**Kick-off: 10 kg industrial robot arm**

Our dealers sell welding and handling cells to small metal shops. They need a floor-mounted six-axis arm that they can install and service themselves. We plan 400 a year. Factory cost should stay below €9,000, without the cabinet.

**Performance**
- Payload 10 kg, with its centre up to 100 mm ahead of the tool flange. Reach 1,425 mm from waist axis to wrist centre.
- At least 200°/s on waist, shoulder and elbow, and 380°/s on the three wrist axes.
- Travel: waist ±150°, elbow 240° in all, wrist bend ±110°, forearm roll and tool twist ±300°.
- Repeatability ±0.1 mm.

**Installation**
- Mass up to 170 kg.
- The fixed base takes no more than 400 × 500 mm of floor, mating plugs aside.
- It bolts to our dealers' existing pedestals: four M16 on 260 × 290 mm, and two 10 mm dowels 206 mm apart, 172 mm ahead of the pattern's centre.
- Dealers lift it with a stacker whose forks are 70 × 40 mm, 260 mm between centres.
- Tools fit ISO 9409-1-40-4-M6.

**Electrical**
- Our cabinet exists. It has six 200 V servo drives, a switched 24 V brake output for each axis, and serial encoder inputs. Two plugs at most, which can't be swapped.
- Joint positions must survive six months without power, and five minutes while any back-up battery is being changed.

**Environment and safety**
- Welding dust and spatter, 0 to 40 °C, IP54.
- All axes hold when power fails.
- Hard stops on waist, shoulder and elbow must hold a full-speed overrun at full reach with payload.

**Service**
- Wearing parts, lubricant and any batteries must be reachable without taking the arm off its pedestal.

# The design

**What the load asks of each joint**

1. **Worst pose.** The arm is stretched level. The payload's centre is then 214 mm from the wrist centre, 934 mm from the elbow (ignoring its small offset) and 1,534 mm from the shoulder. Link masses below are estimates.

| Axis | Needed | Continuous rating | What limits it |
|---|---|---|---|
| Waist | no gravity torque | 205 N m | motor 2.4 × 107 × 0.8 |
| Shoulder | about 410 N m | 460 N m | motor 4.8 × 121 × 0.8; reducer 780 |
| Elbow | about 160 N m | 232 N m | motor 2.4 × 121 × 0.8; reducer 412 |
| Roll | 23 N m, wrist bent square | 35 N m | motor 0.64 × 80 × 0.7; reducer 39 |
| Bend | 10 × 9.81 × 0.214 = 21, plus 2 for the wrist | 27 N m | reducer |
| Twist | 10 N m for a load 100 mm off axis | 25 N m | reducer |

The stretched arm has about 52 kg m² about the waist. The waist's 610 N m peak brings it to 230°/s in 52 × 4.0 / 610 = 0.34 s.

**Where the motors go**

2. **Elbow motor on its own axis.** A motor at the shoulder with a parallel rod would take 4.1 kg off the elbow, or 24 N m off the shoulder. But a parallelogram folds flat before 180°, and we need 240°. The direct drive gives 269°.

3. **Wrist motors above the elbow.** Bend and twist motors in the wrist would weigh 2.8 kg and add 2.8 × 9.81 × 0.72 = 20 N m at the elbow. Their cables would also have to cross the roll axis. Instead, three 200 W motors on one plate drive belts from 30-tooth to 48-tooth pulleys. Roll has a hollow 50:1 strain-wave reducer. Bend and twist go through a shaft inside a tube, then mitre gears and belts in the fork's ears, to 50:1 reducers at the wrist. No cable crosses the wrist, so roll and twist each turn ±360°. The price is coupling: rolling also turns the other two drives, and the controller must correct for it.

4. **A hollow waist.** A motor on the waist axis would force the harness outside, where it would wrap round the base. The 750 W motor therefore stands 126 mm off axis. Gears of 42 and 126 teeth and a hollow 35.75:1 reducer give 107:1.

5. **Reducers with little play.** A planetary gearbox with 3 arcminutes of play would let the wrist move 1,428 × 0.00087 = 1.2 mm. Cycloidal reducers drive the main axes and strain-wave ones the wrist. The waist's gear pair comes before its reducer, so 0.16 mm of play at 94.5 mm radius shrinks to 0.07 mm at the wrist.

**Links that are light where they swing**

6. **Iron below the shoulder, aluminium beyond.** The base is grey iron and the turntable ductile iron. Lower arm, elbow housing, forearm, fork and tilting body are A356. In iron, the lower arm and elbow housing would add roughly 85 N m at the shoulder and pass its 460.

7. **One-sided lower arm.** It is screwed straight to both reducers, whose bearings carry it, with no second bearing. A forked arm would add bearings and machining to a tight cost. The forearm stays in the waist's middle plane. Twelve M8 on a 134 mm circle hold the shoulder joint by friction: 12 × 30 kN × 0.15 × 0.067 m = 3.6 kN m, against a 1.38 kN m peak. Conical washers keep the pressure on the casting at 157 MPa.

8. **Forearm on its own bearing.** The roll reducer has no output bearing. A 50 × 105 × 15 crossed-roller bearing takes an estimated 350 N m at the elbow's peak, of the 1,000 it can bear. The forearm's neck, 81 mm outside and 70 inside, then sees 350 N m / 23,000 mm³ = 15 MPa.

9. **Room for heat.** Over 40 K the aluminium forearm grows about 0.2 mm more than the steel shafts in it. Their rear ends have 1 mm to slide.

**Stopping**

10. **Brakes and hard stops.** Every motor has a spring-applied brake. At the waist, a full-speed overrun is 420 J. A 22 mm S355 pin, work-hardening as it bends, resists about 22³/6 × 500 MPa = 890 N m, so it bends 0.47 rad, or 27°, and is then renewed. Shoulder and elbow have polyurethane buffers on the lower arm. These are small and cushion only about 50°/s.

**Cables and position memory**

11. **Harness.** Two cables for each motor rise through 40 mm bushes in the waist. Four end at the waist and shoulder motors. Eight loop in conduit into the hollow lower arm, then out again to the elbow. The two sockets differ in size and key.

12. **Back-up.** Three AA cells feed the encoders 0.3 mA. Cells of 2 Ah last about nine months. A 0.22 F capacitor on the board, not drawn, bridges a change: 0.22 × (3.4 − 2.8) / 0.0003 = 440 s, even from run-down cells. The board comes out on its own cover while the sockets stay plugged.

**Making 400 a year**

- Sand casting, then milling or turning: base, turntable, lower arm, elbow housing, forearm, fork, tilting body. Sand cores form the closed hollows, which solid steel cores couldn't leave. Shapes have mostly 1.2° of draft and about 3 mm of machining stock.
- Turning: shafts, eccentrics, adapter, trunnion, flange and its disc, collar, stepped cover, cable tube, stop pin. Waist gears are also hobbed and induction hardened.
- Laser cutting: flat covers, connector plate and cable guide, which is then bent.
- Milling from plate: the motor plate, so that all three motor seats share one face.
- Etched and populated: the battery board.
- Bought: motors, reducers, bearings, belts, pulleys, mitre gears, seals, clamps, sockets.

**Assembly**

1. Join waist reducer, centre gear and turntable; set them on the base and screw from below. Add the cable tube.
2. Fit waist motor, connector plate and battery board.
3. Fit shoulder reducer, motor and lower arm.
4. Hang the elbow housing with its reducer on the arm.
5. Fit roll reducer, bearing, adapter, forearm and collar.
6. Load the shafts into the fork on a bench and slide it onto the forearm. Add tilting body, ear belts, covers and flange.
7. Fit rear pulleys, belts, motor plate and wrist motors, then the elbow motor.
8. Draw in the harness, screw the floor cover under the base, dose grease and set the zeros with a 4 mm pin.

For service, the motor belts are checked through two windows; to change one, the wrist motors and their plate come off. Each motor takes its brake along, and bend and twist are braked only through their ear belts, so before a motor is unscrewed or an ear belt slackened the tool comes off and the arm is propped. The ear belts lie under the ear covers. Grease plugs open outward, two of them through holes in the lower arm's hub covers.

**Check against the brief**

Save for the cover under the base, the changes named below are not yet in the model that follows. The new stops, the cuff on the waist's cable bush, the spatter sleeves, the cables' clamp, the quotes and the buyer's answers on the cabinet and on the waist's reducer and seal hold up its release.

- Payload: met by calculation. The shoulder has only about 12% in hand. Reach: met, 100 + 600 + 728 = 1,428 mm.
- Speed: met, 230°/s on the main axes, 430 on roll and bend, 450 on twist. The motors allow 5,000 × 6 / 121 = 248 at the shoulder and 6,000 × 6 / 80 = 450 at the wrist.
- Travel: met. Waist ±172°, elbow 269°, bend ±125°, roll and twist ±360°.
- Repeatability: to be tested.
- Mass: to be weighed. A similar arm has 145 kg.
- Base: met, 360 × 452 mm over the sockets. Anchors and dowels match.
- Forks: met, pockets 77 × 45 mm, 261 mm between centres. Stretched forward, the arm would tilt on them, so its pose for lifting has to be worked out.
- Tool interface: holes and recess met. The face is 94 mm wide, so tools must centre on the recess.
- Two plugs: met, with shells of 50 and 32 mm. Cabinet: the voltages match. To the buyer: do its drives give the shoulder 9 A (27 A peak) and read these encoders, and can its controller correct for the wrist's coupling?
- Position memory: met by calculation, nine months and seven minutes.
- IP54: **missed in the base**. The cable bush on top of the waist is open, so dust can reach the battery board. A soft cuff must close the bush; whether the cuff lets the cables twist has to be tested. From below, dust would also come in through the 4 mm gap between the feet, so a 2 mm cover on a gasket closes the base there, and the heads of the cable clamp's screws beside it are bedded in gasket too. Gear and belt rooms have gaskets or O-rings; they are to be tested.
- Spatter: not shown. It can burn through the PA12 conduits and the bare cables on the turntable and elbow housing, which need spatter-proof sleeves.
- Temperature: to be tested.
- Holding at power loss: brakes on all axes; to be tested.
- Hard stops: waist **not shown**. Its pin yields at 30 kN, 156 mm off the axis, which stops the stretched arm at 4,700 / 52 = 90 rad/s². The payload alone then puts 10 × 90 × 1.64 × 0.76 = 1,120 N m on the roll bearing, which bears 1,000. A softer stop has to be worked out, with the energy of gears and rotor added to the 420 J, and tested. **Shoulder and elbow missed**. They rely on the controller braking before the limit. At 230°/s the buffers meet (230/50)² = 21 times the energy they can cushion, so both joints need steel stops that bend like the waist's pin; their size and the load on the castings have to be worked out.
- Service on the pedestal: met for belts, grease and cells; **missed** for the waist's reducer, seal and cables, because the screws that free them are under the base. The cables' clamp must be screwed from the connector opening instead. Its 50 mm screws can't go in from above, where the stop pin's boss leaves only 15 mm, so another way to hold it has to be worked out. To the buyer: may dealers lift the arm off for the reducer and seal?
- Cost: not costed; motors, reducers and castings have to be quoted before release. Sand castings, laser-cut covers, stock mitre gears and pulleys, and the single-sided arm serve it.
- Also to watch: the waist twists its cables up to an estimated 485° a metre, of 540 allowed, and the two conduit loops may brush as the arm moves.

design.py (build123d, millimetres) builds the pieces and their assembly, and ends with product, the parts list, where each made piece names the folder of its shop programs. Its other words: bodies: what moves as one, the first standing still; joins: how the copies of a body hold; joints: a tree, each at 0 in the pose drawn; couples: gears, screws, belts and cables; cables: drawn only; order: each copy with the way it comes from, and how far; show: about six seconds of the product at work; stands: false if it is held, hung or bolted down; mounted: what a wall, door or bench holds; yearly: how many are made in a year; spec: the ratings, loads, sizes and flows of such a product; drives: what moves each axis; tools: tool points with their payload. Part 1 of 5:

FILE: design.py
"""Six-axis industrial robot arm, 10 kg payload, 1425 mm reach. It faces -y; its left is +x."""

import math
from dataclasses import dataclass
from functools import cache

from build123d import *


X, Y, Z = Vector(1, 0, 0), Vector(0, 1, 0), Vector(0, 0, 1)
ORIGIN = Vector(0, 0, 0)
PITCH = {3: 0.5, 4: 0.7, 5: 0.8, 6: 1.0, 8: 1.25, 10: 1.5}  # metric coarse threads
CLEAR = {3: 3.4, 4: 4.5, 5: 5.5, 6: 6.6, 8: 9, 10: 11}  # clearance holes
HEAD = {3: 5.5, 4: 7, 5: 8.5, 6: 10, 8: 13, 10: 16}  # ISO 4762 heads
SINK = {3: 6, 4: 8, 5: 10, 6: 11, 8: 14, 10: 18}  # their counterbores
FIT = 0.03  # a spigot or shaft is this much under its bore
GRIP = 0.009  # a dowel (m6) or a bearing's journal (m5) is this much over its size
SEAT_GRIP, SMALL_SEAT_GRIP = 0.02, 0.014  # a bearing's seat (N7) is this much under its size; one up to 18 across
SLIP = 0.01  # gears, pulleys and floating rings slide on with this much play
RUN = 0.05  # gap between the parts of a bought unit
LEAD = 0.5  # lead-in chamfer
O_CORD, O_GROOVE = 2, (2.7, 1.5)  # O-rings, squeezed by a quarter; width and depth of their grooves
JIG_POINT = 118  # the point of the twist drills that go through a jig
STOCK = 3  # machining stock on castings
DRAFT = 1.2


# ---------------------------------------------------------------- outlines and machined features

def across(axis, at=0.0):
    """The plane square to an axis: (y, z) across X, (x, z) across Y, (x, y) across Z."""
    axis = Vector(*(abs(v) for v in axis))
    origin = axis * at if isinstance(at, (int, float)) else Vector(at)
    return Plane(origin, x_dir=Y if axis == X else X, z_dir=-Y if axis == Y else axis)


def polar(radius, angle):
    return radius * math.cos(math.radians(angle)), radius * math.sin(math.radians(angle))


def spots(axis, at, points):
    return [across(axis, at).from_local_coords(p) for p in points]


def ring(axis, at, circle, count, start=0.0, without=()):
    """Points on a bolt circle."""
    return spots(axis, at, [polar(circle / 2, start + 360 * k / count) for k in range(count) if k not in without])


def shifted(points, way):
    return [p + way for p in points]


def belt_line(circles):
    """The outline drawn taut round circles (u, v, radius), which are listed anticlockwise."""
    normals = [math.degrees(math.atan2(b[1] - a[1], b[0] - a[0]) - math.acos((a[2] - b[2]) / math.dist(a[:2], b[:2])))
               for a, b in zip(circles, circles[1:] + circles[:1])]
    on = lambda c, angle: Vector(c[:2]) + Vector(polar(c[2], angle))
    edges = []
    for k, c in enumerate(circles):
        first, last = normals[k - 1], normals[k]
        edges.append(Edge.make_three_point_arc(on(c, first), on(c, first + (last - first) % 360 / 2), on(c, last)))
        edges.append(Edge.make_line(on(c, last), on(circles[(k + 1) % len(circles)], last)))
    return Face(Wire(edges))


def rounded(corners):
    """A polygon of corners (u, v) or (u, v, radius)."""
    face = Face(Wire.make_polygon([c[:2] for c in corners]))
    for c in corners:
        if len(c) > 2:
            face = face.fillet_2d(c[2], [face.vertices().sort_by_distance(c[:2])[0]])
    return face if face.normal_at().Z > 0 else -face


def oblong(u0, u1, v0, v1, radius):
    return rounded([(u, v, radius) for u, v in ((u0, v0), (u1, v0), (u1, v1), (u0, v1))])


def disc(diameter, u=0.0, v=0.0):
    return Face(Wire.make_circle(diameter / 2, Plane((u, v, 0))))


def prism(outline, axis, start, end, draft=0.0):
    """An outline across an axis, drawn from start to end; with draft it narrows toward the end."""
    face, way = across(axis, start) * outline, axis * (end - start)
    if draft:
        return Solid.extrude_taper(face if face.normal_at().dot(way) > 0 else -face, way, draft)
    return Solid.extrude(face, way)


def parted(outline, axis, low, high):
    """An outline drawn to both sides of the mould's parting, with draft."""
    return prism(outline, axis, 0, low, DRAFT).fuse(prism(outline, axis, 0, high, DRAFT))


def between(axis, low, high, pull, reach=200):
    """The room between two places on an axis; it narrows away from the mould's parting, for draft."""
    fall, plane = reach * math.tan(math.radians(DRAFT)), Plane(ORIGIN, x_dir=axis, z_dir=axis.cross(pull))
    section = rounded([(low, 0), (low + fall, -reach), (high - fall, -reach), (high, 0), (high - fall, reach), (low + fall, reach)])
    return Solid.extrude(plane.offset(-1000) * section, plane.z_dir * 2000)


def turned(profile, axis=Z, centre=ORIGIN):
    """A profile of corners (radius, height) or (radius, height, fillet), revolved about an axis."""
    plane = Plane(centre, x_dir=across(axis).x_dir, z_dir=axis)
    return Solid.revolve(plane * (Plane.XZ * rounded(profile)), 360, Axis(centre, axis))


def rod(diameter, axis, start, end, centre=ORIGIN):
    return Solid.make_cylinder(diameter / 2, abs(end - start), Plane(Vector(centre) + axis * min(start, end), z_dir=axis))


def block(x0, x1, y0, y1, z0, z1):
    return Solid.make_box(x1 - x0, y1 - y0, z1 - z0, Plane((x0, y0, z0)))


def toward(point, way, x_dir=None):
    """The place of a piece whose own z points along way."""
    return Plane(point, x_dir=x_dir or across(way).x_dir, z_dir=way).location


@dataclass
class Flat:
    """A face or pocket, milled from the side way down to an outline that lies in place."""
    name: str
    way: Vector
    outline: Face
    height: float = 2 * STOCK

    def solids(self):
        return [Solid.extrude(self.outline, self.way * self.height)]


@dataclass
class Seat:
    """A stepped bore: steps (diameter, depth) or (diameter, depth, lead-in); groove (diameter, depth, width) for a circlip."""
    name: str
    way: Vector
    centre: Vector
    steps: list
    above: float = 2 * STOCK
    groove: tuple = None
    fits: tuple = ()  # steps with a lead-in are bored to size, and so are these diameters

    def solids(self):
        profile, top = [(0, self.above)], 0
        for k, (d, depth, *lead) in enumerate(self.steps):
            if lead:
                profile += [(d / 2 + lead[0], self.above)] * (k == 0) + [(d / 2 + lead[0], -top), (d / 2, -top - lead[0])]
            else:
                profile.append((d / 2, -top if k else self.above))
            profile.append((d / 2, -depth))
            top = depth
        grooves = [rod(self.groove[0], self.way, -self.groove[1], self.groove[2] - self.groove[1], self.centre)] if self.groove else []
        return [turned(profile + [(0, -top)], self.way, self.centre), *grooves]


@dataclass
class Holes:
    """Holes that are drilled, tapped (d is the thread) or reamed; sink (diameter, depth) is a counterbore."""
    name: str
    way: Vector
    points: list
    kind: str
    d: float
    depth: float
    through: bool = False
    sink: tuple = None
    above: float = 0
    spare: float = 1.5  # the drill goes this much deeper than the reamer, and at least so much deeper than the tap
    fine: float = None  # pitch, if not the coarse one
    tip: float = 140  # the angle of the drill's point

    @property
    def pitch(self):
        return self.fine or PITCH.get(self.d, 0)

    @property
    def drill(self):
        return {"drill": self.d, "ream": self.d - 0.2, "tap": round(self.d - self.pitch + 0.001, 1)}[self.kind]

    @property
    def drill_depth(self):
        return self.depth + (0 if self.through else {"drill": 0, "ream": self.spare, "tap": max(3 * self.pitch, self.spare)}[self.kind])

    def solids(self):
        mouth = [(self.sink[0] / 2, self.above), (self.sink[0] / 2, -self.sink[1]), (self.d / 2, -self.sink[1])] if self.sink else [(self.d / 2, self.above)]
        pilot = [(self.drill / 2, -self.depth), (self.drill / 2, -self.drill_depth)] if self.drill_depth > self.depth else []
        point = 0 if self.through else self.drill / 2 / math.tan(math.radians(self.tip / 2))
        profile = [(0, self.above), *mouth, (self.d / 2, -self.depth), *pilot, (0, -self.drill_depth - point)]
        return [turned(profile, self.way, p) for p in self.points]

    def heads(self):
        """Where the heads of screws in these holes bear."""
        return [toward(p - self.way * (self.sink[1] if self.sink else 0), self.way) for p in self.points]

    def threads(self):
        return [{"male": False, "d": self.d, "pitch": self.pitch, "from": list(p), "to": list(p - self.way * self.depth)} for p in self.points]


def tapped(name, way, points, size, depth, **more):
    return Holes(name, way, points, "tap", size, depth, **more)


def bolted(name, way, points, size, depth, sunk=0.0, **more):
    """Clearance holes right through, counterbored if sunk."""
    return Holes(name, way, points, "drill", CLEAR[size], depth, through=True, sink=(SINK[size], sunk) if sunk else None, **more)


GREASE_PLUG, WRIST_PLUG = (10, 1, 8), (8, 1, 8)  # DIN 906: diameter, pitch, length; their taper is left out
ZERO_PIN = 4  # at each axis's zero, a setting pin of this size passes through one link into the next


def grease_port(way, point, length, above=0.0, plug=GREASE_PLUG):
    """A passage of this length into a gear room, tapped at its mouth for a plug."""
    d, pitch, long = plug
    if length < long + 4:
        return tapped("grease port", way, [point], d, length, through=True, fine=pitch, above=above)
    return tapped("grease port", way, [point], d, long + 2, fine=pitch, spare=length - long - 2, above=above)


def zero_hole(way, point, depth, **more):
    return Holes("zero pin", way, [point], "ream", ZERO_PIN, depth, spare=0, tip=JIG_POINT, **more)


def dowel_hole(way, at, circle, angle, d, depth, **more):
    """For the dowel that clocks a joint: on its bolt circle, in the face that looks along way."""
    return Holes("dowel", way, ring(way, at, circle, 1, angle), "ream", d, depth, **more)


DIAMOND_PINS = {4: (5, 5), 5: (6, 6), 6: (8, 8), 8: (10, 10), 10: (12, 10)}  # shank: diameter of the head, and length of each


def head_room(shank):
    """Diameter and depth of the hole for a diamond pin's head; its floor keeps the pin in."""
    diameter, length = DIAMOND_PINS[shank]
    return diameter, length + 0.1


def mating(hole, origin=ORIGIN, through=0):
    """The hole of a bought part that slides over the diamond pin in this one; a narrower one may go on right through."""
    (diameter, depth), points = head_room(hole.d), shifted(hole.points, -origin)
    if through:
        return Holes("dowel", -hole.way, points, "drill", hole.d + 2 * SLIP, through, True, (diameter + 2 * SLIP, depth))
    return Holes("dowel", -hole.way, points, "drill", diameter + 2 * SLIP, depth)


def seat_of(bearing):
    return bearing[1] - SEAT_GRIP


def journal_of(bearing):
    return bearing[0] + GRIP


def machine(*features):
    """Takes machined features off the part that is being built."""
    for feature in features:
        solids = feature.solids()
        for group in [solids] if isinstance(feature, Holes) else [[s] for s in solids]:
            add(group, mode=Mode.SUBTRACT)


# ---------------------------------------------------------------- axes and pose

SHOULDER_HEIGHT, SHOULDER_AHEAD = 375, 100
ARM_LENGTH, ELBOW_OFFSET, FOREARM_LENGTH, FLANGE_AHEAD = 600, 105, 720, 114
ARM_LEAN, FOREARM_RISE = 26, 18.5
WAIST_RANGE, BEND_RANGE = 172, 125  # the waist's dog meets its stop at 172.5, the tilting body its fork at 128
FULL_TURN = 360  # roll and twist, each way: no cable crosses them
ARM_FORWARD, ARM_BACK = 135, 90  # shoulder limits, from upright
ELBOW_SHUT, ELBOW_OPEN = 33, 302  # elbow limits, as the angle between lower arm and forearm
OVERRUN = 1  # the buffers of shoulder and elbow touch this far beyond the limits
PAYLOAD = 10  # with its centre up to 100 ahead of the flange

J2 = Vector(0, -SHOULDER_AHEAD, SHOULDER_HEIGHT)
J3 = Vector(0, 0, ARM_LENGTH)  # in the lower arm
J4 = Vector(0, 0, ELBOW_OFFSET)  # in the elbow housing
FLOOR = Location()
SHOULDER = Pos(J2)
ARM = SHOULDER * Rot(-ARM_LEAN, 0, 0)
ELBOW = Pos((ARM * Pos(J3)).position) * Rot(-FOREARM_RISE, 0, 0)
ROLL = ELBOW * Pos(J4)
WRIST = ROLL * Pos(0, -FOREARM_LENGTH, 0)


# ---------------------------------------------------------------- servo motors, with brake and absolute encoder

@dataclass
class Servo:
    frame: float
    corner: float
    length: float
    flange: float
    pilot: tuple  # diameter, height
    circle: float
    screw: int
    hole: float  # in the flange
    shaft: tuple  # diameter, length
    key: tuple  # DIN 6885: width, height above the shaft, length
    cap: tuple  # encoder cap: diameter, length
    plugs: list  # power, then signal: foot, outward, diameter, height, way of the cable
    end: tuple = None  # thread in the shaft's end: size, depth

    @property
    def end_tap(self):
        return self.end and tapped("draw screw", Z, [Z * self.shaft[1]], *self.end)

    def bolts(self, place):
        return [(place * Pos(*polar(self.circle / 2, 45 + 90 * k))).position for k in range(4)]

    def outlet(self, k):
        """Where the cable leaves plug k, and its way."""
        foot, out, d, height, way = self.plugs[k]
        return Vector(foot) + out * (height - d / 2) + way * d * 1.3, way


BIG_SERVO = Servo(130, 30, 168, 12, (110, 6), 145, 8, 9, (22, 55), (6, 2.5, 36), (70, 16), [((0, -65, -133), -Y, 15, 26, X), ((0, -65, -156), -Y, 13, 26, X)], (6, 20))
MID_SERVO = Servo(90, 20, 194, 10, (80, 3), 100, 6, 6.6, (16, 35), (5, 2, 25), (56, 8), [((-45, 13, -176), -X, 15, 22, -Z), ((-45, -13, -176), -X, 13, 22, -Z)], (5, 12))
SMALL_SERVO = Servo(60, 8, 128, 7, (50, 3), 70, 4, 5.5, (11, 30), (4, 1.5, 16), (44, 10), [((13, 21, -128), -Z, 12, 24, -Y), ((-12, 21, -128), -Z, 11, 24, -Y)])

# ---------------------------------------------------------------- harness

MOTOR_WIRES = dict(waist=(8, 5.5), shoulder=(8.5, 5.5))  # diameters of the power and the encoder cable
ARM_WIRES = dict(elbow=(8, 5.5), roll=(6.5, 5.5), twist=(6.5, 5.5), bend=(6.5, 5.5))
EARTH_WIRE, CONDUIT = 4, 28.5  # corrugated conduit of size 23; the arm's cables fill 62% of it
CORE_RADIUS, RING_RADIUS, OUTER_RADIUS = 5.8, 13, 19  # in an insert: the middles of the turntable's four cables; the outsides of the arm's, alone and round the four
INSERT_LENGTH, INSERT_SQUEEZE, CONDUIT_SEAT = 16, 0.6, 12


def core_slots():
    """(u, v, diameter) of the waist's and the shoulder's cables."""
    return [(*polar(CORE_RADIUS, 90 * k), d) for k, d in enumerate(d for pair in MOTOR_WIRES.values() for d in pair)]


def ring_slots(radius=RING_RADIUS, hand=1):
    """(u, v, diameter) of the eight cables that go on to the elbow, and of the lower arm's earth lead."""
    sizes = [d for pair in ARM_WIRES.values() for d in pair] + [EARTH_WIRE]
    return [(*polar(radius - d / 2, hand * 360 * (sum(sizes[:k]) + d / 2) / sum(sizes)), d) for k, d in enumerate(sizes)]


@dataclass
class Clamp:
    """A block clamp: two M5 screws draw its halves onto a slit rubber insert. The cables run along its z, and its foot lies toward -y."""
    bore: float
    length: float

    @property
    def height(self):
        return self.bore / 2 + 5

    def screws(self, y):
        return [Vector(side * (self.bore + 9) / 2, y, 0) for side in (-1, 1)]

    def place(self, foot, out, ahead):
        return toward(foot + out * self.height, ahead, out.cross(ahead))

    def feet(self, place):
        return [(place * Pos(p)).position for p in self.screws(-self.height)]


BIG_CLAMP, LOOP_CLAMP, SMALL_CLAMP = Clamp(40, INSERT_LENGTH), Clamp(CONDUIT, INSERT_LENGTH + CONDUIT_SEAT), Clamp(22, INSERT_LENGTH)

# ---------------------------------------------------------------- base

PLATE_HALF, PLATE_CORNER, PLATE_HEIGHT, FOOT_HEIGHT = (180, 195), (120, 135), 18, 23
FOOT_GAP, FOOT_RELIEF = (86, 100), 4  # half widths of the gaps between the feet, and their height
COLUMN_RADIUS, COLUMN_TOP, FLARE_RADIUS = 119, 138, 138
BUTTRESS, BUTTRESS_Y, BUTTRESS_ROOM = (70, 20, 104), -98, (62, 24, 68)  # radius below and above, height; its hollow
POCKET_X, POCKET_Z, POCKET_WALL, POCKET_HALF = (92, 169), (35, 80), 9, (97, 68)  # fork pockets; half length below and above
UNDER_POCKET = (96, 166, 76)  # hollows under them: from and to x, half length
BOX_HALF, BOX_BACK, BOX_TOP, BOX_WALL = 89, 230, 120, 13  # connector box
STOP_BLOCK, STOP_TOP, WAIST_STOP_Y = (70, 142, 202), 146, 156
# The waist's stop pin stands free in a notch of the block. An overrun at full speed (420 J) bends it by 27 degrees, at 30 kN; it is then renewed
STOP_PIN, STOP_SOCKET, STOP_NOTCH, STOP_SLEEVE = (22, 80), (90, 122), (30, 172), 27  # diameter, length; floor, mouth; half width, back; the sleeve's diameter
STOP_BOSS = (24, 188, 80)  # under the box's roof, for the pin's socket and the earth screw: half width, back, underside
DECK = (84, 104)  # underside and top of the deck that carries the waist reducer
WELL_DIAMETER, WELL_FLOOR = 196, 108
ANCHORS, ANCHOR_HOLE = (130, 145), 18  # for M16
CABLE_TUBE = dict(outside=50, bore=44, flange=84, thick=6, top=215, seal=5)
BUSH_BORE, BUSH_LENGTH, BUSH_LIP, DRUM_BORE = 40, 7, 3, 53  # a bush at each end of the tube keeps the cables off its rims; the upper turns with them
SUMP, DRAIN_ANGLE, DRAIN_Z = (58, 11.5), 150, 97.5  # ring round the cable tube from which old grease leaves
BASE_CLAMP_AT = (-16, 130)  # takes the harness's twist off the sockets
FLOOR_SEAT, FLOOR_COVER = 6, (121, 66)  # height of the cover's seat under the base; the cover's radii round the hollows of column and buttress
FLOOR_COVER_SCREWS = [polar(117, a) for a in (50, 90, 130, 230, 310)] + [(side * x, y) for side in (-1, 1) for x, y in ((90, 0), (43.5, -141.5))]
PANEL_THICK, PANEL_Z = 3, (5, 117)  # connector plate
PANEL_SCREWS = [(x, z) for x in (-81, 81) for z in (14, 61, 108)]
# The sockets differ in size and in the place of their key, so that neither takes the other's plug
POWER_SOCKET = dict(at=(-44, 82), bore=44, pitch=44, flange=56, shell=50, back=30, key=90, pins=[(3.6, 10, 4), (2.4, 22, 8), (1.6, 35, 25)])  # pins: diameter, circle, count
SIGNAL_SOCKET = dict(at=(-50, 32), bore=30, pitch=32, flange=40, shell=32, back=20, key=210, pins=[(1, 8, 6), (1, 15, 12), (1, 22, 19)])
SOCKETS = [POWER_SOCKET, SIGNAL_SOCKET]
BOARD_SIZE, BOARD_CENTRE, BOARD_HOLES, BOARD_THICK, SPACER = (76, 78), (32, 61), (68, 70), 1.6, 8
HATCH, HATCH_COVER, HATCH_SCREWS = (78, 80), (84, 98), (64, 87)  # for changing the cells
EARTH_AT, BASE_EARTH_AT = (-20, 34), (-12, 94)  # on the connector plate and on the casting
BOARD_PLUG, HOLDER_HOLES = (-22, -29), [(0, 19), (0, -11)]

# ---------------------------------------------------------------- waist drive

WAIST_CASE = dict(low=140, seat=175, diameter=238, spigot=196, circle=222, notch=16)
WAIST_CARRIER = dict(diameter=160, circle=130)
MODULE, CENTRE_TEETH, PINION_TEETH, BACKLASH, WAIST_RATIO = 1.5, 126, 42, 0.08, 35.75
GEAR_Z, GEAR_WEB, GEAR_BORE, GEAR_CIRCLE = (184, 198), 7, 66, 82
PINION_Z, PINION_HUB = (183, 199, 213), 32
WAIST_MOTOR_ANGLE, WAIST_MOTOR_Z = 146.25, 219
WAIST_MOTOR_AT = Vector(*polar(MODULE * (CENTRE_TEETH + PINION_TEETH) / 2, WAIST_MOTOR_ANGLE), WAIST_MOTOR_Z)
WAIST_MOTOR = toward(WAIST_MOTOR_AT, -Z, -Vector(polar(1, WAIST_MOTOR_ANGLE)))
LIP_SEAL = (50, 65, 8)

# ---------------------------------------------------------------- turntable

DISC_RADIUS, DISC_Z, DRUM_RADIUS, DRUM_TOP, GEAR_ROOM_TOP = 137, (172, 189), 122, 223, 203
SKIRT_LOW, SKIRT_ANGLE = 151, 38
WAIST_DOG = [(15, 126), (15, 136), (7, 150), (6.6, 165)]  # half width, radius
MARK_ANGLE, MARK_LOW, MARK_Z = 40, 126, 131  # zero-mark lug under the disc, and its pin hole
CHEEK_RADIUS, CHEEK_X, CHEEK_BACK = 117, (-65, 20), -34
SHOULDER_CASE = dict(diameter=216, spigot=170, circle=196, end=62, mouth=(178, 52))  # mouth: diameter and floor of the recess for the arm's boss
SHOULDER_CARRIER = dict(diameter=160, circle=134, face=57)
SHOULDER_MOTOR = toward(J2 + X * CHEEK_X[0], X, Y)
# The buffers bear the drives' peak torque at 12 to 25 MPa and cushion an overrun at up to 50 degrees a second; the controller brakes from higher speeds before the limit.
# They sit on the lower arm's dogs, and each block's face is parallel to its buffer's when they meet
SHOULDER_BUFFER = dict(x=(25, 49), radii=(113, 149), thick=20, plate=3, screw=6, pitch=20)
SHOULDER_DOG, SHOULDER_DOG_ROOT = (-4, 20), (-12, 32)  # faces in y
SHOULDER_BLOCKS, SHOULDER_BLOCK_THICK = [(0, 56), (-12, 48)], 28  # front and rear: from and to x
TOP_MARK, TOP_PIN = (9, 132), (4, 125)  # zero-mark lug on the cheek: half width, reach; its pin hole
GUIDE_X, GUIDE_Y, GUIDE_TOP, GUIDE_THICK, GUIDE_Z = 56, (14, 100), 324, 6, 220
GUIDE_FOOT = (14, 64)  # where the foot ends in x and begins in y
GUIDE_SCREWS = [(26, 73), (26, 91)]
LOOP_PAD, MOTOR_CLAMP_AT = (-31, 12, 436), (-42, 253)  # on the cheek's back: the foot of the loop's clamp; x and z of the clamp for the turntable's motors

# ---------------------------------------------------------------- lower arm

HUB_RADIUS, HEAD_RADIUS = 100, 78
HUB_X, HEAD_X, HUB_BOSS, HEAD_BOSS = 55, 78, 172, 148  # machined inner faces, and the diameters of their bosses
ARM_WIDTHS = [(130, 74), (190, 65), (285, 56), (385, 51), (470, 52), (525, 60)]  # z, half width
ARM_ROWS = [  # z, inner face, outer face, half width of the outer face between its bevels
    (-120, 66, 160, 86), (-40, 66, 163, 76), (40, 66, 167, 64), (120, 71, 171, 52), (200, 87, 174, 44), (280, 97, 174, 38),
    (360, 100, 171, 33), (440, 94, 163, 31), (520, 82, 143, 42), (600, 79, 120, 80), (690, 79, 114, 100)]
HUB_SLOPE = [(-112, 87), (-45, 97), (20, 121), (80, 150), (150, 184)]  # z, x of the face round the shoulder pocket
# The pockets are egg-shaped and point along the arm: diameter round the axis, floor, reach and radius of the point, flare of the wall in degrees
HUB_POCKET, HEAD_POCKET = (174, 75, 106, 60, 2), (120, 97, -84, 14, 3)
HUB_COVER, HEAD_COVER, COVER_THICK = (156, 96, 19), (109, 54, 42), 2  # diameter, screw circle, hole
CONICAL_WASHER, CARRIER_SINK = (18, 8.4, 2), (19, 10.3)  # DIN 6796, pressed flat: 30 kN gives 157 MPa on the casting; its counterbore
PLUG_BOSS = 18  # round the grease plugs
ARM_PADS, PAD_SIZE = [(148, 176), (456, 167)], (62, 22)  # z, x of the dress pads
TAIL_LUG, TAIL_LUG_X = (10, 86, 131), 68  # half width, outer x, reach; inner x
ARM_PORTS, PORT_DIAMETER = [(205, 82), (355, 94)], 40  # cable ports in the inner face, clear of all that swings: z, x of the grommet
GROMMET = (44, 19)  # beads, length
ARM_EARTH = (22, 157)  # boss inside the arm, facing the lower port: diameter, x of its face
ELBOW_BUFFER, ELBOW_DOG = dict(x=(69, 81), radii=(84, 120), thick=12, plate=2, screw=4, pitch=22), (-8, 8)
HEAD_MARK = (188, 88, 6, (82, 92))  # zero-mark lug on the head: angle and radius of its pin hole, half width, from and to x

# ---------------------------------------------------------------- elbow housing

BARREL_RADIUS, BARREL_X = 80, (0, 52)
ELBOW_CASE = dict(diameter=159, spigot=124, circle=144, end=73)
ELBOW_CARRIER = dict(diameter=118, circle=88, face=80)
ELBOW_MOTOR = toward(ORIGIN, X, Y)
CASE_X, CASE_Y, CASE_Z, CASE_EDGE = (-80, 67), (-157, -92), (26, 185), 6  # belt case, and the radius of its edges
ROOM_Y = (-139, -107)  # the room inside it: front, and back where it reaches under the rear wall
ROOM_OUTLINE = [(56, 37, 8), (56, 150, 8), (-30, 150, 8), (-69, 100, 8), (-69, 37, 18)]  # x, z
GUSSET_ROOM, GUSSET_ROOM_X = [(-138, 50), (-138, 19, 8), (-83, -18, 5), (-83, 16, 5), (-108, 16, 5), (-108, 50)], (10, 55)  # y, z
WING, WEB = 5, (39.5, 86)  # side wall beside the wrist motors; inner x and top of the web that backs it and its stop block
NOSE_RADIUS, NOSE_Y, NOSE_PIN_Y = 57.5, -191, -186
ELBOW_BLOCK_TOP, ELBOW_BLOCK_FEET, ELBOW_BLOCK_THICK, UPPER_BLOCK = 80, (36, 63), (34, 20), (89, 114)  # stop blocks: shut and open; radii of the latter
MOTOR_PLATE_THICK = 10
WINDOW, WINDOW_COVER, WINDOW_X = (-130, -99, 66, 150), (-135, -94, 53, 163), (-78.5, -50)  # to lay the belts on and try their tension
WINDOW_SCREWS = [(-115, 59), (-115, 157)]
TOP_WINDOW, TOP_COVER, TOP_SEAT = (-36, 40, -128, 158), (-50, 54, -133, -83), 183  # over the bend and twist belts and their pulleys' set screws: x, x, front, floor
TOP_SCREWS = [(-44, -115), (48, -115)]
CLAMP_PAD = (83, 30, 20)  # on the barrel's back: y of its face, half height, x of the harness
CLAMP_SLANT = 60  # the clamp's mouth is turned away from the lower arm, so that the loop swings wide of the wrist motors when the elbow folds back
MOTOR_PLATE = [(60, TOP_SEAT, 4), (-78, TOP_SEAT, 14), (-78, 41, 14), (-8, 41, 6), (6, 66, 11), (36, 73, 8), (36, 94, 6), (60, 94, 11)]
PLATE_SCREWS, PLATE_DOWELS = [(47, 177), (-44, 177), (-71, 160), (-54, 47), (29, 88), (49, 105)], [(-58, 176), (-30, 47)]

# ---------------------------------------------------------------- wrist drives

BELT_PITCH, BELT_WIDTH, BELT_BACK, BELT_LINE, PULLEY_WIDTH = 3, 6, 1.2, 0.38, 9  # 3GT
MOTOR_TEETH, WHEEL_TEETH, WRIST_TEETH, WAVE_RATIO = 30, 48, 28, 50
MOTOR_CENTRES, MOTOR_SLIDE = 48.75, 0.75  # belt 216; each motor slides so far either way to tension it
MOTOR_ANGLES = dict(roll=213, bend=52, twist=135)
BELT_Y = dict(roll=-124, twist=-114, bend=-102)  # front faces of the pulleys
MOTOR_Y = CASE_Y[1] + MOTOR_PLATE_THICK
WRIST_MOTORS = {name: toward(J4 + across(Y, MOTOR_Y).from_local_coords(polar(MOTOR_CENTRES, angle)), -Y, X) for name, angle in MOTOR_ANGLES.items()}
ROLL_CASE = dict(diameter=85, spigot=67, circle=75, seat=-149, thick=8)
ROLL_OUTPUT = dict(diameter=44, circle=35, face=-177)
# The forearm hangs in a crossed-roller bearing of its own: 105 N m at rest and 350 at the elbow's peak, of 1000 that it bears
ROLL_BEARING = dict(bore=50, race=77, diameter=105, width=15, inner=61, outer=95, seat=-166)  # inner, outer: bolt circles
ADAPTER = dict(diameter=99, back=-174, front=-194, spigot=76, circle=92, bore=22, boss=72)
MITRE = dict(module=1.25, teeth=20, face=4.5, back=21)  # back: mounting distance, with the shim
SHIM = 0.5  # behind each mitre gear; it is chosen from 0.3 to 0.7 to set the backlash
BEND_APEX, TWIST_APEX = 66, 114  # behind the wrist centre: belts 216 and 312
CROSS_BEARING, SHAFT_BEARING, TUBE_BEARING = (17, 30, 10), (10, 30, 9), (15, 35, 11)  # 3903, 6200, 6202
SHAFT_TAIL_BEARING, TUBE_TAIL_BEARING, EAR_BEARING = (8, 16, 5), (15, 24, 5), (50, 65, 7)  # 688, 6802, 6810
IDLER_BEARING, IDLER_THROW, IDLER_Y = (12, 21, 5), 3.25, (32, 40)  # 6801 on an eccentric in each ear, drawn backed off; half a turn presses the belt in 6.5
FLOAT = 1  # room for the tail bearings, as the aluminium forearm grows more than the shafts
CROSS_X = dict(tip=10.5, collar=24, pulley=34, end=44)
JOURNAL, FLAT_DEPTH, COLLAR_DIAMETER = 8, 0.6, 20
TUBE_JOURNAL = 15
CIRCLIP = (31.4, 1.3)  # groove for DIN 472 30 x 1.2
GEAR_PASSAGE = 27.5
DRIVE_TUBE = dict(front=20, tail=18, bore=11.5, spigot=15, joint=385, lap=20)  # two halves, pressed together behind the needle bearing
NEEDLE = (10, 14, 14)  # HK 1014-2RS: it carries the drive shaft at mid-span (whirl at 10,000 rpm), and its lips shut the gear room off from the belts

# ---------------------------------------------------------------- forearm and wrist, from the wrist centre

ROOT_Y = FOREARM_LENGTH + ADAPTER["front"]
ROOT_FLANGE, ROOT_NECK = (100, 11), (81, 22)  # diameter, length; the neck is turned for the screws' heads and their driver
COLLAR = dict(diameter=104, front=-237, back=-190, lip=4, hole=83.5, edge=2)  # front and back in the elbow housing; it ends inside the nose
COLLAR_KEY = (21, 8, 48)  # the block on top of the forearm that fills the notch in the collar's lip: width, length, height
TUBE_DIAMETERS, TUBE_WALL, JOINT_Y = (82, 76), 5.5, 150
TUBE_LUGS, LUG = [(406, 48.5), (244, 47)], 17  # y and height of the dress lugs; their diameter
FORK_SCREWS, FORK_SINK_Y, FORK_NECK = [(x, z) for x in (-13, 13) for z in (-29, 29)], 94, 82  # the screws bear on the shoulder of the round neck; its diameter there
EAR_X, BELT_FLOOR, LEFT_EAR, RIGHT_EAR, BELT_SLOT = (25, 48), 37, 57, 46, 16
BRIDGE_HALF, BRIDGE_Y, BRIDGE_FLANK = 23, 46, [(44, 84, 20), (22, 128)]  # between the ears: half height, front, corners of its left flank
IDLER_LOBE, EAR_BLEND = 18, 12  # round the right ear's idler; between each ear and the bridge
BEND_CASE = dict(diameter=90, spigot=72, circle=81, seat=31)
BEND_OUTPUT = dict(diameter=68, circle=50, face=16)
TRUNNION = dict(spigot=32, inner=17, lip=54.5, circle=41, bearing=27.5)
STEPS = [(57, 57), (48, 66), (41, 73)]  # radius and outer x of the left cover's steps
FLAT_COVER_THICK = 3
BODY_RADIUS, BODY_HALF, BODY_WEB, BODY_NOSE = 43, 22, 27, (48, 86)  # the tilting body's hub, 3 clear of the cast ears; half height of its web; radius and reach of its nose
BODY_BLOCK = dict(half=49, front=-82, back=-61, corner=17, bevel=(10, 6))
FORK_PORTS, BEND_PIN_Y = [(78, BRIDGE_HALF), (120, 39)], -39.5  # y and height of the gear rooms' grease ports, above and below; the zero pin under the flat cover
TWIST_CASE = dict(diameter=96, spigot=50, circle=84, end=-107)
TWIST_OUTPUT = dict(diameter=68, circle=58, face=-105)
FLANGE_DIAMETER, FLANGE_THICK, FLANGE_RIM, FLANGE_HUB = 94, 11, 6, 73
TOOL_CIRCLE, TOOL_RECESS, TOOL_DOWEL = 40, (25, 6), 6  # ISO 9409-1-40-4-M6
DISC_THICK, DISC_BOSS, DISC_WINDOW, TWIST_ZERO_ANGLE = 4, (70, 2), (8, 41, 8), 22.5  # the flange's face disc; its boss: diameter, height; its window: width, radius, half angle


# ---------------------------------------------------------------- base

WAIST_CARRIER_BOLTS = bolted("carrier screws", -Z, ring(Z, DECK[0], WAIST_CARRIER["circle"], 9, 10), 10, DECK[1] - DECK[0])
CABLE_TUBE_TAPS = tapped("cable tube screws", -Z, ring(Z, DECK[0], 68, 4, 45), 5, 10)
PANEL_TAPS = tapped("connector plate screws", Y, spots(Y, BOX_BACK, PANEL_SCREWS), 5, 11)
BOX_FLOOR = PLATE_HEIGHT - 3
BASE_CLAMP = BIG_CLAMP.place(Vector(*BASE_CLAMP_AT, BOX_FLOOR), Z, -Y)
BASE_CLAMP_BOLTS = bolted("harness clamp screws", -Z, shifted(BIG_CLAMP.feet(BASE_CLAMP), Z * (FOOT_RELIEF - BOX_FLOOR)), 5, BOX_FLOOR - FOOT_RELIEF, sunk=6, above=1)
BASE_EARTH_TAP = tapped("earth screw", Y, spots(Y, STOP_BOSS[1], [BASE_EARTH_AT]), 5, 10)
WAIST_CARRIER_PIN = dowel_hole(Z, DECK[1], WAIST_CARRIER["circle"], 30, 10, 11)
MARK_WAY = Vector(polar(1, MARK_ANGLE))
BASE_ZERO = zero_hole(MARK_WAY, MARK_WAY * COLUMN_RADIUS + Z * MARK_Z, COLUMN_RADIUS - WELL_DIAMETER / 2, through=True, above=1)
WAIST_DRAIN = grease_port(Vector(polar(1, DRAIN_ANGLE)), Vector(*polar(COLUMN_RADIUS, DRAIN_ANGLE), DRAIN_Z), COLUMN_RADIUS - SUMP[0] / 2 + 0.3, above=6)
ANCHOR_POINTS = [(a * ANCHORS[0], b * ANCHORS[1]) for a in (-1, 1) for b in (-1, 1)]
BASE_CUTS = [
    Flat("feet", -Z, across(Z) * oblong(-190, 190, -205, 243, 12)),
    Seat("underside of the deck", -Z, Z * (DECK[0] - 2), [(154, 2), (CABLE_TUBE["outside"], 28, LEAD)]),
    WAIST_CARRIER_BOLTS, CABLE_TUBE_TAPS, BASE_CLAMP_BOLTS, WAIST_DRAIN, BASE_EARTH_TAP, WAIST_CARRIER_PIN, BASE_ZERO,
    Holes("floor dowels", -Z, spots(Z, 0, [(-103, -172), (103, -172)]), "ream", 10, 12),
    Flat("floor cover seat", -Z, across(Z, FLOOR_SEAT) * belt_line([(0, 0, FLOOR_COVER[0] + 1.5), (0, BUTTRESS_Y, FLOOR_COVER[1] + 1.5)])),
    tapped("floor cover screws", -Z, spots(Z, FLOOR_SEAT, FLOOR_COVER_SCREWS), 3, 5),
    Seat("carrier seat", Z, Z * WELL_FLOOR, [(WAIST_CARRIER["diameter"], WELL_FLOOR - DECK[1], LEAD), (SUMP[0], WELL_FLOOR - DECK[1] + SUMP[1])]),
    Holes("anchor holes", Z, spots(Z, FOOT_HEIGHT, ANCHOR_POINTS), "drill", ANCHOR_HOLE, FOOT_HEIGHT, through=True, sink=(36, 1.5), above=2),
    Flat("stop notch", Z, across(Z, STOP_SOCKET[1]) * oblong(-STOP_NOTCH[0], STOP_NOTCH[0], STOP_BLOCK[1] - 12, STOP_NOTCH[1], 10.5), height=30),
    Holes("stop pin", Z, [Vector(0, WAIST_STOP_Y, STOP_SOCKET[1])], "ream", STOP_PIN[0], STOP_SOCKET[1] - STOP_SOCKET[0]),
    Flat("connector face", Y, across(Y, BOX_BACK) * oblong(-100, 100, -12, 132, 12)),
    PANEL_TAPS]


@cache
def base_pattern():
    """The base's outside as cast; it parts at the underside of the plate."""
    (a, b), (c, d) = PLATE_HALF, PLATE_CORNER
    plate = rounded([(u * x, v * y, 8) for u, v, order in ((1, -1, 1), (1, 1, -1), (-1, 1, 1), (-1, -1, -1)) for x, y in [(c, b), (a, d)][::order]])
    outer = POCKET_X[1] + POCKET_WALL
    with BuildPart() as base:
        add([prism(plate, Z, FOOT_RELIEF, z, DRAFT) for z in (-STOCK, FOOT_HEIGHT)])
        for gap in (oblong(-FOOT_GAP[0], FOOT_GAP[0], -300, 300, 5), oblong(-300, 300, -FOOT_GAP[1], FOOT_GAP[1], 5)):
            add(prism(gap, Z, PLATE_HEIGHT, FOOT_HEIGHT + 1, -30), mode=Mode.SUBTRACT)
        add(turned([(0, 10), (FLARE_RADIUS + 6, 10), (COLUMN_RADIUS + 2, 42, 70), (COLUMN_RADIUS, COLUMN_TOP, 2), (0, COLUMN_TOP)]))
        add(turned([(0, 10), (BUTTRESS[0], 10), (*BUTTRESS[1:], 12), (0, BUTTRESS[2])], Z, Y * BUTTRESS_Y))
        fillet(base.edges(Select.NEW), 8)
        for side in (1, -1):
            with BuildPart() as pocket:
                loft([across(Z, z) * oblong(*sorted((side * 70, side * x)), -half, half, 5)
                      for z, x, half in ((10, outer + 1, POCKET_HALF[0] + 3), (POCKET_Z[1] + POCKET_WALL + 1, outer - 1, POCKET_HALF[1]))])
                fillet(pocket.edges().group_by(Axis.Z)[-1], 4)
            fillet(base.edges(Select.NEW).filter_by(lambda e: e.center().Z > FOOT_HEIGHT + 1), 5)
        add(prism(oblong(-BOX_HALF - 1, BOX_HALF + 1, 60, BOX_BACK + 4.5, 4), Z, FOOT_RELIEF, BOX_TOP, DRAFT))
        with BuildPart() as stop:
            add(prism(oblong(-STOP_BLOCK[0], STOP_BLOCK[0], *STOP_BLOCK[1:], 6), Z, BOX_TOP - 2, STOP_TOP + 1.5, 2))
            fillet(stop.edges().group_by(Axis.Z)[-1], 2)
        add(turned([(0, WELL_FLOOR), (WELL_DIAMETER / 2, WELL_FLOOR, 3), (WELL_DIAMETER / 2 + 1.5, COLUMN_TOP + 1), (0, COLUMN_TOP + 1)]), mode=Mode.SUBTRACT)
        for gap in (oblong(-FOOT_GAP[0], FOOT_GAP[0], -300, 300, 5), oblong(-300, 300, -FOOT_GAP[1], FOOT_GAP[1], 5)):
            add(prism(gap, Z, -STOCK - 1, FOOT_RELIEF, 10), mode=Mode.SUBTRACT)
    return base.part


@cache
def base_cores():
    """The hollow with the connector box, the two fork pockets, and a hollow under each."""
    inner, half = POCKET_X[0] - POCKET_WALL, BOX_HALF - BOX_WALL - 2
    with BuildPart() as hollow:
        add(turned([(0, -STOCK), (COLUMN_RADIUS - 6, -STOCK), (COLUMN_RADIUS - 9, DECK[0] - 2, 6), (0, DECK[0] - 2)]))
        add(prism(oblong(-inner - 1, inner + 1, -200, 200, 5), Z, -STOCK, DECK[0], DRAFT), mode=Mode.INTERSECT)
        add(turned([(0, -STOCK), (BUTTRESS_ROOM[0], -STOCK), (*BUTTRESS_ROOM[1:], 8), (0, BUTTRESS_ROOM[2])], Z, Y * BUTTRESS_Y))
        add(prism(oblong(-half, half, BOX_FLOOR, BOX_TOP - BOX_WALL, 8), Y, COLUMN_RADIUS + 3, BOX_BACK + 10))
        add(prism(oblong(-62, 62, BOX_FLOOR, DECK[0] - 8, 8), Y, 60, COLUMN_RADIUS + 4))
        add(rod(CABLE_TUBE["outside"] - 2 * STOCK, Z, DECK[0] - 4, WELL_FLOOR + 1))
        add(prism(oblong(-STOP_BOSS[0], STOP_BOSS[0], STOP_BOSS[2], BOX_TOP, 8), Y, COLUMN_RADIUS, STOP_BOSS[1]), mode=Mode.SUBTRACT)
    pockets = [prism(oblong(*sorted(side * x for x in POCKET_X), *POCKET_Z, 4), Y, -POCKET_HALF[0] - 3, POCKET_HALF[0] + 3) for side in (1, -1)]
    under = [prism(oblong(*sorted(side * x for x in UNDER_POCKET[:2]), -UNDER_POCKET[2], UNDER_POCKET[2], 12), Z, 0, POCKET_Z[0] - POCKET_WALL, 5) for side in (1, -1)]
    return [hollow.part, *pockets, *under]


def make_base():
    with BuildPart() as base:
        add(base_pattern())
        add(base_cores(), mode=Mode.SUBTRACT)
        machine(*BASE_CUTS)
    return base.part


# ---------------------------------------------------------------- turntable

def stop_outline(buffer, dog, side, thick, angle, clear, radii=None, corner=3):
    """A stop block's outline about its joint, outside the radius clear: it meets the buffer on one side of the dog when the arm points along angle."""
    face, radii = dog[side > 0] + side * buffer["thick"], radii or (clear / 2, buffer["radii"][1] - 1)
    return ((Rot(0, 0, angle - 90) * oblong(*sorted((face, face + side * thick)), *radii, corner)) - disc(2 * clear)).face()


def on_cheek(x, y, z):
    """A point of a face that stands at y on the parting and falls away with the draft."""
    return Vector(x, y - abs(x) * math.tan(math.radians(DRAFT)), z)


CHEEK_OUT = Vector(polar(1, 90 + DRAFT))
SHOULDER_CLAMP = LOOP_CLAMP.place(on_cheek(*LOOP_PAD), CHEEK_OUT, Z)
MOTOR_CLAMP = SMALL_CLAMP.place(on_cheek(MOTOR_CLAMP_AT[0], CHEEK_BACK, MOTOR_CLAMP_AT[1]), CHEEK_OUT, Z.cross(CHEEK_OUT))
CHEEK_TAPS = [tapped("clamp screws", CHEEK_OUT, clamp.feet(place), 5, depth) for clamp, place, depth in ((LOOP_CLAMP, SHOULDER_CLAMP, 13), (SMALL_CLAMP, MOTOR_CLAMP, 9))]
WAIST_CASE_PIN = dowel_hole(-Z, WAIST_CASE["seat"], WAIST_CASE["circle"], WAIST_MOTOR_ANGLE + 191.25, 8, 11)
SHOULDER_CASE_PIN = dowel_hole(X, J2 + X * CHEEK_X[1], SHOULDER_CASE["circle"], 90, 8, 11)
TURNTABLE_ZEROS = [zero_hole(MARK_WAY, MARK_WAY * (DISC_RADIUS - 2) + Z * MARK_Z, DISC_RADIUS - DRUM_RADIUS - 2, through=True),
                   zero_hole(X, J2 + Vector(CHEEK_X[1] + 1, *TOP_PIN), CHEEK_X[1] + 5, through=True)]
WAIST_CASE_RING = ring(Z, WAIST_CASE["seat"], WAIST_CASE["circle"], 16, WAIST_MOTOR_ANGLE, without=[0])
SHOULDER_CASE_RING = ring(X, J2 + X * CHEEK_X[1], SHOULDER_CASE["circle"], 16, 11.25)
GUIDE_TAPS = tapped("cable guide screws", Z, spots(Z, GUIDE_Z, GUIDE_SCREWS), 6, 10)
WAIST_FILLER = grease_port(Z, Vector(70, 20, DRUM_TOP - 1), DRUM_TOP - GEAR_ROOM_TOP, above=2)
SHOULDER_VENT = grease_port(-X, J2 + Vector(CHEEK_X[0], 0, 73), 30)
TURNTABLE_CUTS = [
    Seat("waist reducer seat", -Z, Z * DISC_Z[0], [(WAIST_CASE["diameter"] + 2, WAIST_CASE["seat"] - DISC_Z[0]), (WAIST_CASE["spigot"], GEAR_Z[1] + 3 - DISC_Z[0], 1)], above=2),
    Seat("lip seal seat", -Z, Z * GEAR_ROOM_TOP, [(LIP_SEAL[1], LIP_SEAL[2], LEAD), (DRUM_BORE, DRUM_TOP + 1 - GEAR_ROOM_TOP)], above=1, fits=(DRUM_BORE,)),
    tapped("waist case screws", -Z, WAIST_CASE_RING, 8, 18),
    Flat("waist motor face", Z, Pos(WAIST_MOTOR_AT) * Rot(0, 0, WAIST_MOTOR_ANGLE) * oblong(-46, 62, -62, 62, 11)),
    Seat("waist motor seat", Z, WAIST_MOTOR_AT, [(MID_SERVO.pilot[0], 4, LEAD), (70, WAIST_MOTOR_Z - PINION_Z[0] + 2)], above=0.5),
    tapped("waist motor screws", Z, MID_SERVO.bolts(WAIST_MOTOR), 6, 12),
    Flat("cable guide face", Z, across(Z, GUIDE_Z) * oblong(GUIDE_FOOT[0] - 5, GUIDE_X + 4, GUIDE_FOOT[1] - 4, GUIDE_Y[1] + 5, 11)),
    GUIDE_TAPS,
    Flat("zero mark", Z, across(Z, SHOULDER_HEIGHT + TOP_MARK[1]) * oblong(-24, 34, J2.Y - 16, J2.Y + 16, 11)),
    Seat("shoulder reducer seat", X, J2 + X * (CHEEK_X[1] + 2), [(SHOULDER_CASE["diameter"] + 2, 2), (SHOULDER_CASE["spigot"], 30, 1)], above=1),
    tapped("shoulder case screws", X, SHOULDER_CASE_RING, 8, 19),
    Seat("shoulder motor seat", -X, J2 + X * (CHEEK_X[0] - 2), [(180, 2), (BIG_SERVO.pilot[0], 26, LEAD)], above=1),
    tapped("shoulder motor screws", -X, BIG_SERVO.bolts(SHOULDER_MOTOR), 8, 15),
    WAIST_FILLER, SHOULDER_VENT, WAIST_CASE_PIN, SHOULDER_CASE_PIN, *CHEEK_TAPS, *TURNTABLE_ZEROS]


def sloped(low, high, reach=200):
    """A slab between two heights whose top falls away from the parting at x = 0."""
    fall = reach * math.tan(math.radians(DRAFT))
    return prism(rounded([(0, low), (reach, low), (reach, high - fall), (0, high), (-reach, high - fall), (-reach, low)]), Y, -reach, reach)


@cache
def turntable_pattern():
    """The turntable's outside as cast; it parts at x = 0."""
    boss = (WAIST_MOTOR_AT.X, WAIST_MOTOR_AT.Y, 60)
    with BuildPart() as table:
        with BuildPart() as drum:
            add(prism(belt_line([(0, 0, DRUM_RADIUS), (0, 100, 32), boss]), Z, DISC_Z[0], DRUM_TOP + 1))
            add(sloped(DISC_Z[0], DRUM_TOP + 1), mode=Mode.INTERSECT)
        with BuildPart() as rim:
            add(rod(2 * DISC_RADIUS, Z, *DISC_Z))
            add(sloped(*DISC_Z), mode=Mode.INTERSECT)
        with BuildPart() as skirt:
            add(turned([(DRUM_RADIUS, SKIRT_LOW), (DISC_RADIUS - 2, SKIRT_LOW), (DISC_RADIUS - 1, DISC_Z[0] + 2), (DRUM_RADIUS, DISC_Z[0] + 2)]))
            add(prism(rounded([(0, 0), polar(200, -90 - SKIRT_ANGLE), polar(200, -90 + SKIRT_ANGLE)]), Z, 0, DRUM_TOP), mode=Mode.INTERSECT)
        with BuildPart():
            add(parted(oblong(-WAIST_DOG[-1][1], -WAIST_DOG[0][1], SKIRT_LOW + 1, DISC_Z[1] - 6, 3), X, -20, 20))
            add(prism(rounded([(side * half, -r) for side in (1, -1) for half, r in WAIST_DOG[::side]]), Z, SKIRT_LOW, DISC_Z[1]), mode=Mode.INTERSECT)
        add(prism(Rot(0, 0, MARK_ANGLE) * oblong(DRUM_RADIUS, DISC_RADIUS - 2, -12, 12, 3), Z, DISC_Z[0] + 2, MARK_LOW, DRAFT))
        with BuildPart() as cheek:
            outline = disc(2 * CHEEK_RADIUS + 2, J2.Y, J2.Z).fuse(rounded([
                tuple(Vector(J2.Y, J2.Z) + Vector(polar(CHEEK_RADIUS + 1, 208)))[:2], (-146, 214, 30), (-112, 182), (CHEEK_BACK, 182), (CHEEK_BACK, J2.Z)])).clean().face()
            add(parted(outline, X, CHEEK_X[0] - 2, CHEEK_X[1] + 2))
            fillet(cheek.faces().sort_by(Axis.X)[0].edges(), 6)
        fillet(table.edges(Select.NEW).filter_by(lambda e: e.center().Z > DRUM_TOP - 3), 5)
        add(parted(oblong(J2.Y - TOP_MARK[0], J2.Y + TOP_MARK[0], J2.Z + CHEEK_RADIUS - 6, J2.Z + TOP_MARK[1] + STOCK, 2), X, -4, CHEEK_X[1] + 1))
        for side, angle, (low, high) in zip((-1, 1), (90 + ARM_FORWARD + OVERRUN, 90 - ARM_BACK - OVERRUN), SHOULDER_BLOCKS):
            outline = Pos(J2.Y, J2.Z) * stop_outline(SHOULDER_BUFFER, SHOULDER_DOG, side, SHOULDER_BLOCK_THICK, angle, SHOULDER_CASE["diameter"] / 2 + 3)
            add(parted(outline, X, low, high) if low else prism(outline, X, 0, high, DRAFT))
        add(parted(oblong(LOOP_PAD[1] - 30, LOOP_PAD[1], LOOP_PAD[2] - 17, LOOP_PAD[2] + 17, 2), X, 2 * LOOP_PAD[0] + 2, 6))
        # A lightening pocket under the motor
        add(prism(rounded([(-50, 232, 8), (-50, 272, 8), (-100, 262), (-158, 274, 8), (-136, 232, 8)]), X, CHEEK_X[0] - 3, -1, 2), mode=Mode.SUBTRACT)
    return table.part

@cache
def turntable_cores():
    """The gear room, and the room for the shoulder reducer and its input gear."""
    radius, spigot, pilot = (d / 2 - STOCK for d in (WAIST_CASE["spigot"], SHOULDER_CASE["spigot"], BIG_SERVO.pilot[0]))
    return [turned([(0, DISC_Z[0] - 1), (radius + 0.5, DISC_Z[0] - 1), (radius, GEAR_ROOM_TOP, 3), (0, GEAR_ROOM_TOP)]),
            turned([(0, 30), (spigot + 0.5, 30), (spigot - 2, -42, 8), (pilot, -42), (pilot - 1, -80), (0, -80)], X, J2)]


def make_turntable():
    with BuildPart() as table:
        add(turntable_pattern())
        add(turntable_cores(), mode=Mode.SUBTRACT)
        machine(*TURNTABLE_CUTS)
    return table.part


# ---------------------------------------------------------------- lower arm

def buffer_seats(buffer, dog, centre, out):
    """The places of a dog's two buffers; the dog stands from centre toward out."""
    return [toward(centre + Vector(sum(buffer["x"]) / 2, y, 0) + out * sum(buffer["radii"]) / 2, Y * side, X) for side, y in zip((-1, 1), dog)]


def buffer_holes(buffer, z):
    return [Vector(0, side * buffer["pitch"] / 2, z) for side in (-1, 1)]


HUB_BOLTS = Holes("shoulder carrier screws", X, ring(X, HUB_POCKET[1], SHOULDER_CARRIER["circle"], 12, 15), "drill", CLEAR[8], HUB_POCKET[1] - SHOULDER_CARRIER["face"], True, CARRIER_SINK)
HEAD_BOLTS = Holes("elbow carrier screws", X, ring(X, J3 + X * HEAD_POCKET[1], ELBOW_CARRIER["circle"], 8, 22.5), "drill", CLEAR[8], HEAD_POCKET[1] - ELBOW_CARRIER["face"], True, CARRIER_SINK)
HUB_PIN = dowel_hole(-X, SHOULDER_CARRIER["face"], SHOULDER_CARRIER["circle"], 0, 8, 11, spare=0, tip=JIG_POINT)
HEAD_PIN = dowel_hole(-X, J3 + X * ELBOW_CARRIER["face"], ELBOW_CARRIER["circle"], 0, 8, 11, spare=0, tip=JIG_POINT)
SHOULDER_BUFFERS, ELBOW_BUFFERS = buffer_seats(SHOULDER_BUFFER, SHOULDER_DOG, ORIGIN, Z), buffer_seats(ELBOW_BUFFER, ELBOW_DOG, J3, -Z)
BUFFER_TAPS = [tapped("buffer screws", Y, [(places[1] * Pos(p)).position for p in buffer_holes(buffer, 0)], buffer["screw"], dog[1] - dog[0], through=True)
               for buffer, dog, places in ((SHOULDER_BUFFER, SHOULDER_DOG, SHOULDER_BUFFERS), (ELBOW_BUFFER, ELBOW_DOG, ELBOW_BUFFERS))]
HEAD_MARK_AT = polar(HEAD_MARK[1], HEAD_MARK[0])
ARM_ZEROS = [zero_hole(-X, Vector(SHOULDER_BUFFER["x"][0], *TOP_PIN), 5, above=1),
             zero_hole(X, J3 + Vector(HEAD_MARK[3][1], *HEAD_MARK_AT), HEAD_MARK[3][1] - HEAD_MARK[3][0], through=True, above=0.5)]
ARM_EARTH_TAP = tapped("earth screw", -X, [Vector(ARM_EARTH[1], 0, ARM_PORTS[0][0])], 5, 10)
HUB_COVER_TAPS = tapped("shoulder cover screws", X, ring(X, HUB_POCKET[1], HUB_COVER[1], 3, 90), 4, 8)
HEAD_COVER_TAPS = tapped("elbow cover screws", X, ring(X, J3 + X * HEAD_POCKET[1], HEAD_COVER[1], 3, 90), 4, 8)
GREASE_TAPS = [grease_port(X, centre + X * (floor + 2), floor + 3 - carrier["face"])
               for centre, floor, carrier in ((ORIGIN, HUB_POCKET[1], SHOULDER_CARRIER), (J3, HEAD_POCKET[1], ELBOW_CARRIER))]
ARM_CUTS = [
    Flat("shoulder face", -X, across(X, HUB_X) * disc(HUB_BOSS + 6)),
    Seat("shoulder carrier seat", -X, X * HUB_X, [(SHOULDER_CARRIER["diameter"], SHOULDER_CARRIER["face"] - HUB_X, LEAD)], above=0.5),
    Flat("elbow face", -X, across(X, HEAD_X) * disc(2 * HEAD_RADIUS, 0, ARM_LENGTH)),
    Seat("elbow carrier seat", -X, J3 + X * HEAD_X, [(ELBOW_CARRIER["diameter"], ELBOW_CARRIER["face"] - HEAD_X, LEAD)], above=0.5),
    Flat("floor of the shoulder pocket", X, across(X, HUB_POCKET[1]) * (disc(HUB_COVER[0] + 2) - disc(PLUG_BOSS)).face(), height=3),
    Flat("floor of the elbow pocket", X, across(X, J3 + X * HEAD_POCKET[1]) * (disc(HEAD_COVER[0] + 2) - disc(PLUG_BOSS)).face(), height=3),
    HUB_BOLTS, HEAD_BOLTS, HUB_COVER_TAPS, HEAD_COVER_TAPS, *GREASE_TAPS, HUB_PIN, HEAD_PIN, *BUFFER_TAPS, *ARM_ZEROS, ARM_EARTH_TAP,
    *[tapped("dress pad", X, spots(X, x, [(-20, z), (20, z)]), 5, 6, above=1) for z, x in ARM_PADS],
    Flat("end of the tail lug", -Z, across(Z, -TAIL_LUG[2]) * oblong(TAIL_LUG_X - 17, TAIL_LUG[1] + 12, -20, 20, 11))]


def arm_section(z, inner, outer, flat, half, bevel=12):
    """A section of the lower arm: crowned for draft, bevelled at 45 degrees, half wide to each side."""
    crown = math.tan(math.radians(DRAFT + 0.3))
    side = [(outer - flat * crown, flat), (outer - flat * crown - (half - flat), half), (inner + bevel, half), (inner + (half - bevel) * crown, half - bevel)]
    return across(Z, z) * Wire.make_polygon([(outer, 0), *side, (inner, 0), *[(x, -y) for x, y in side[::-1]]])
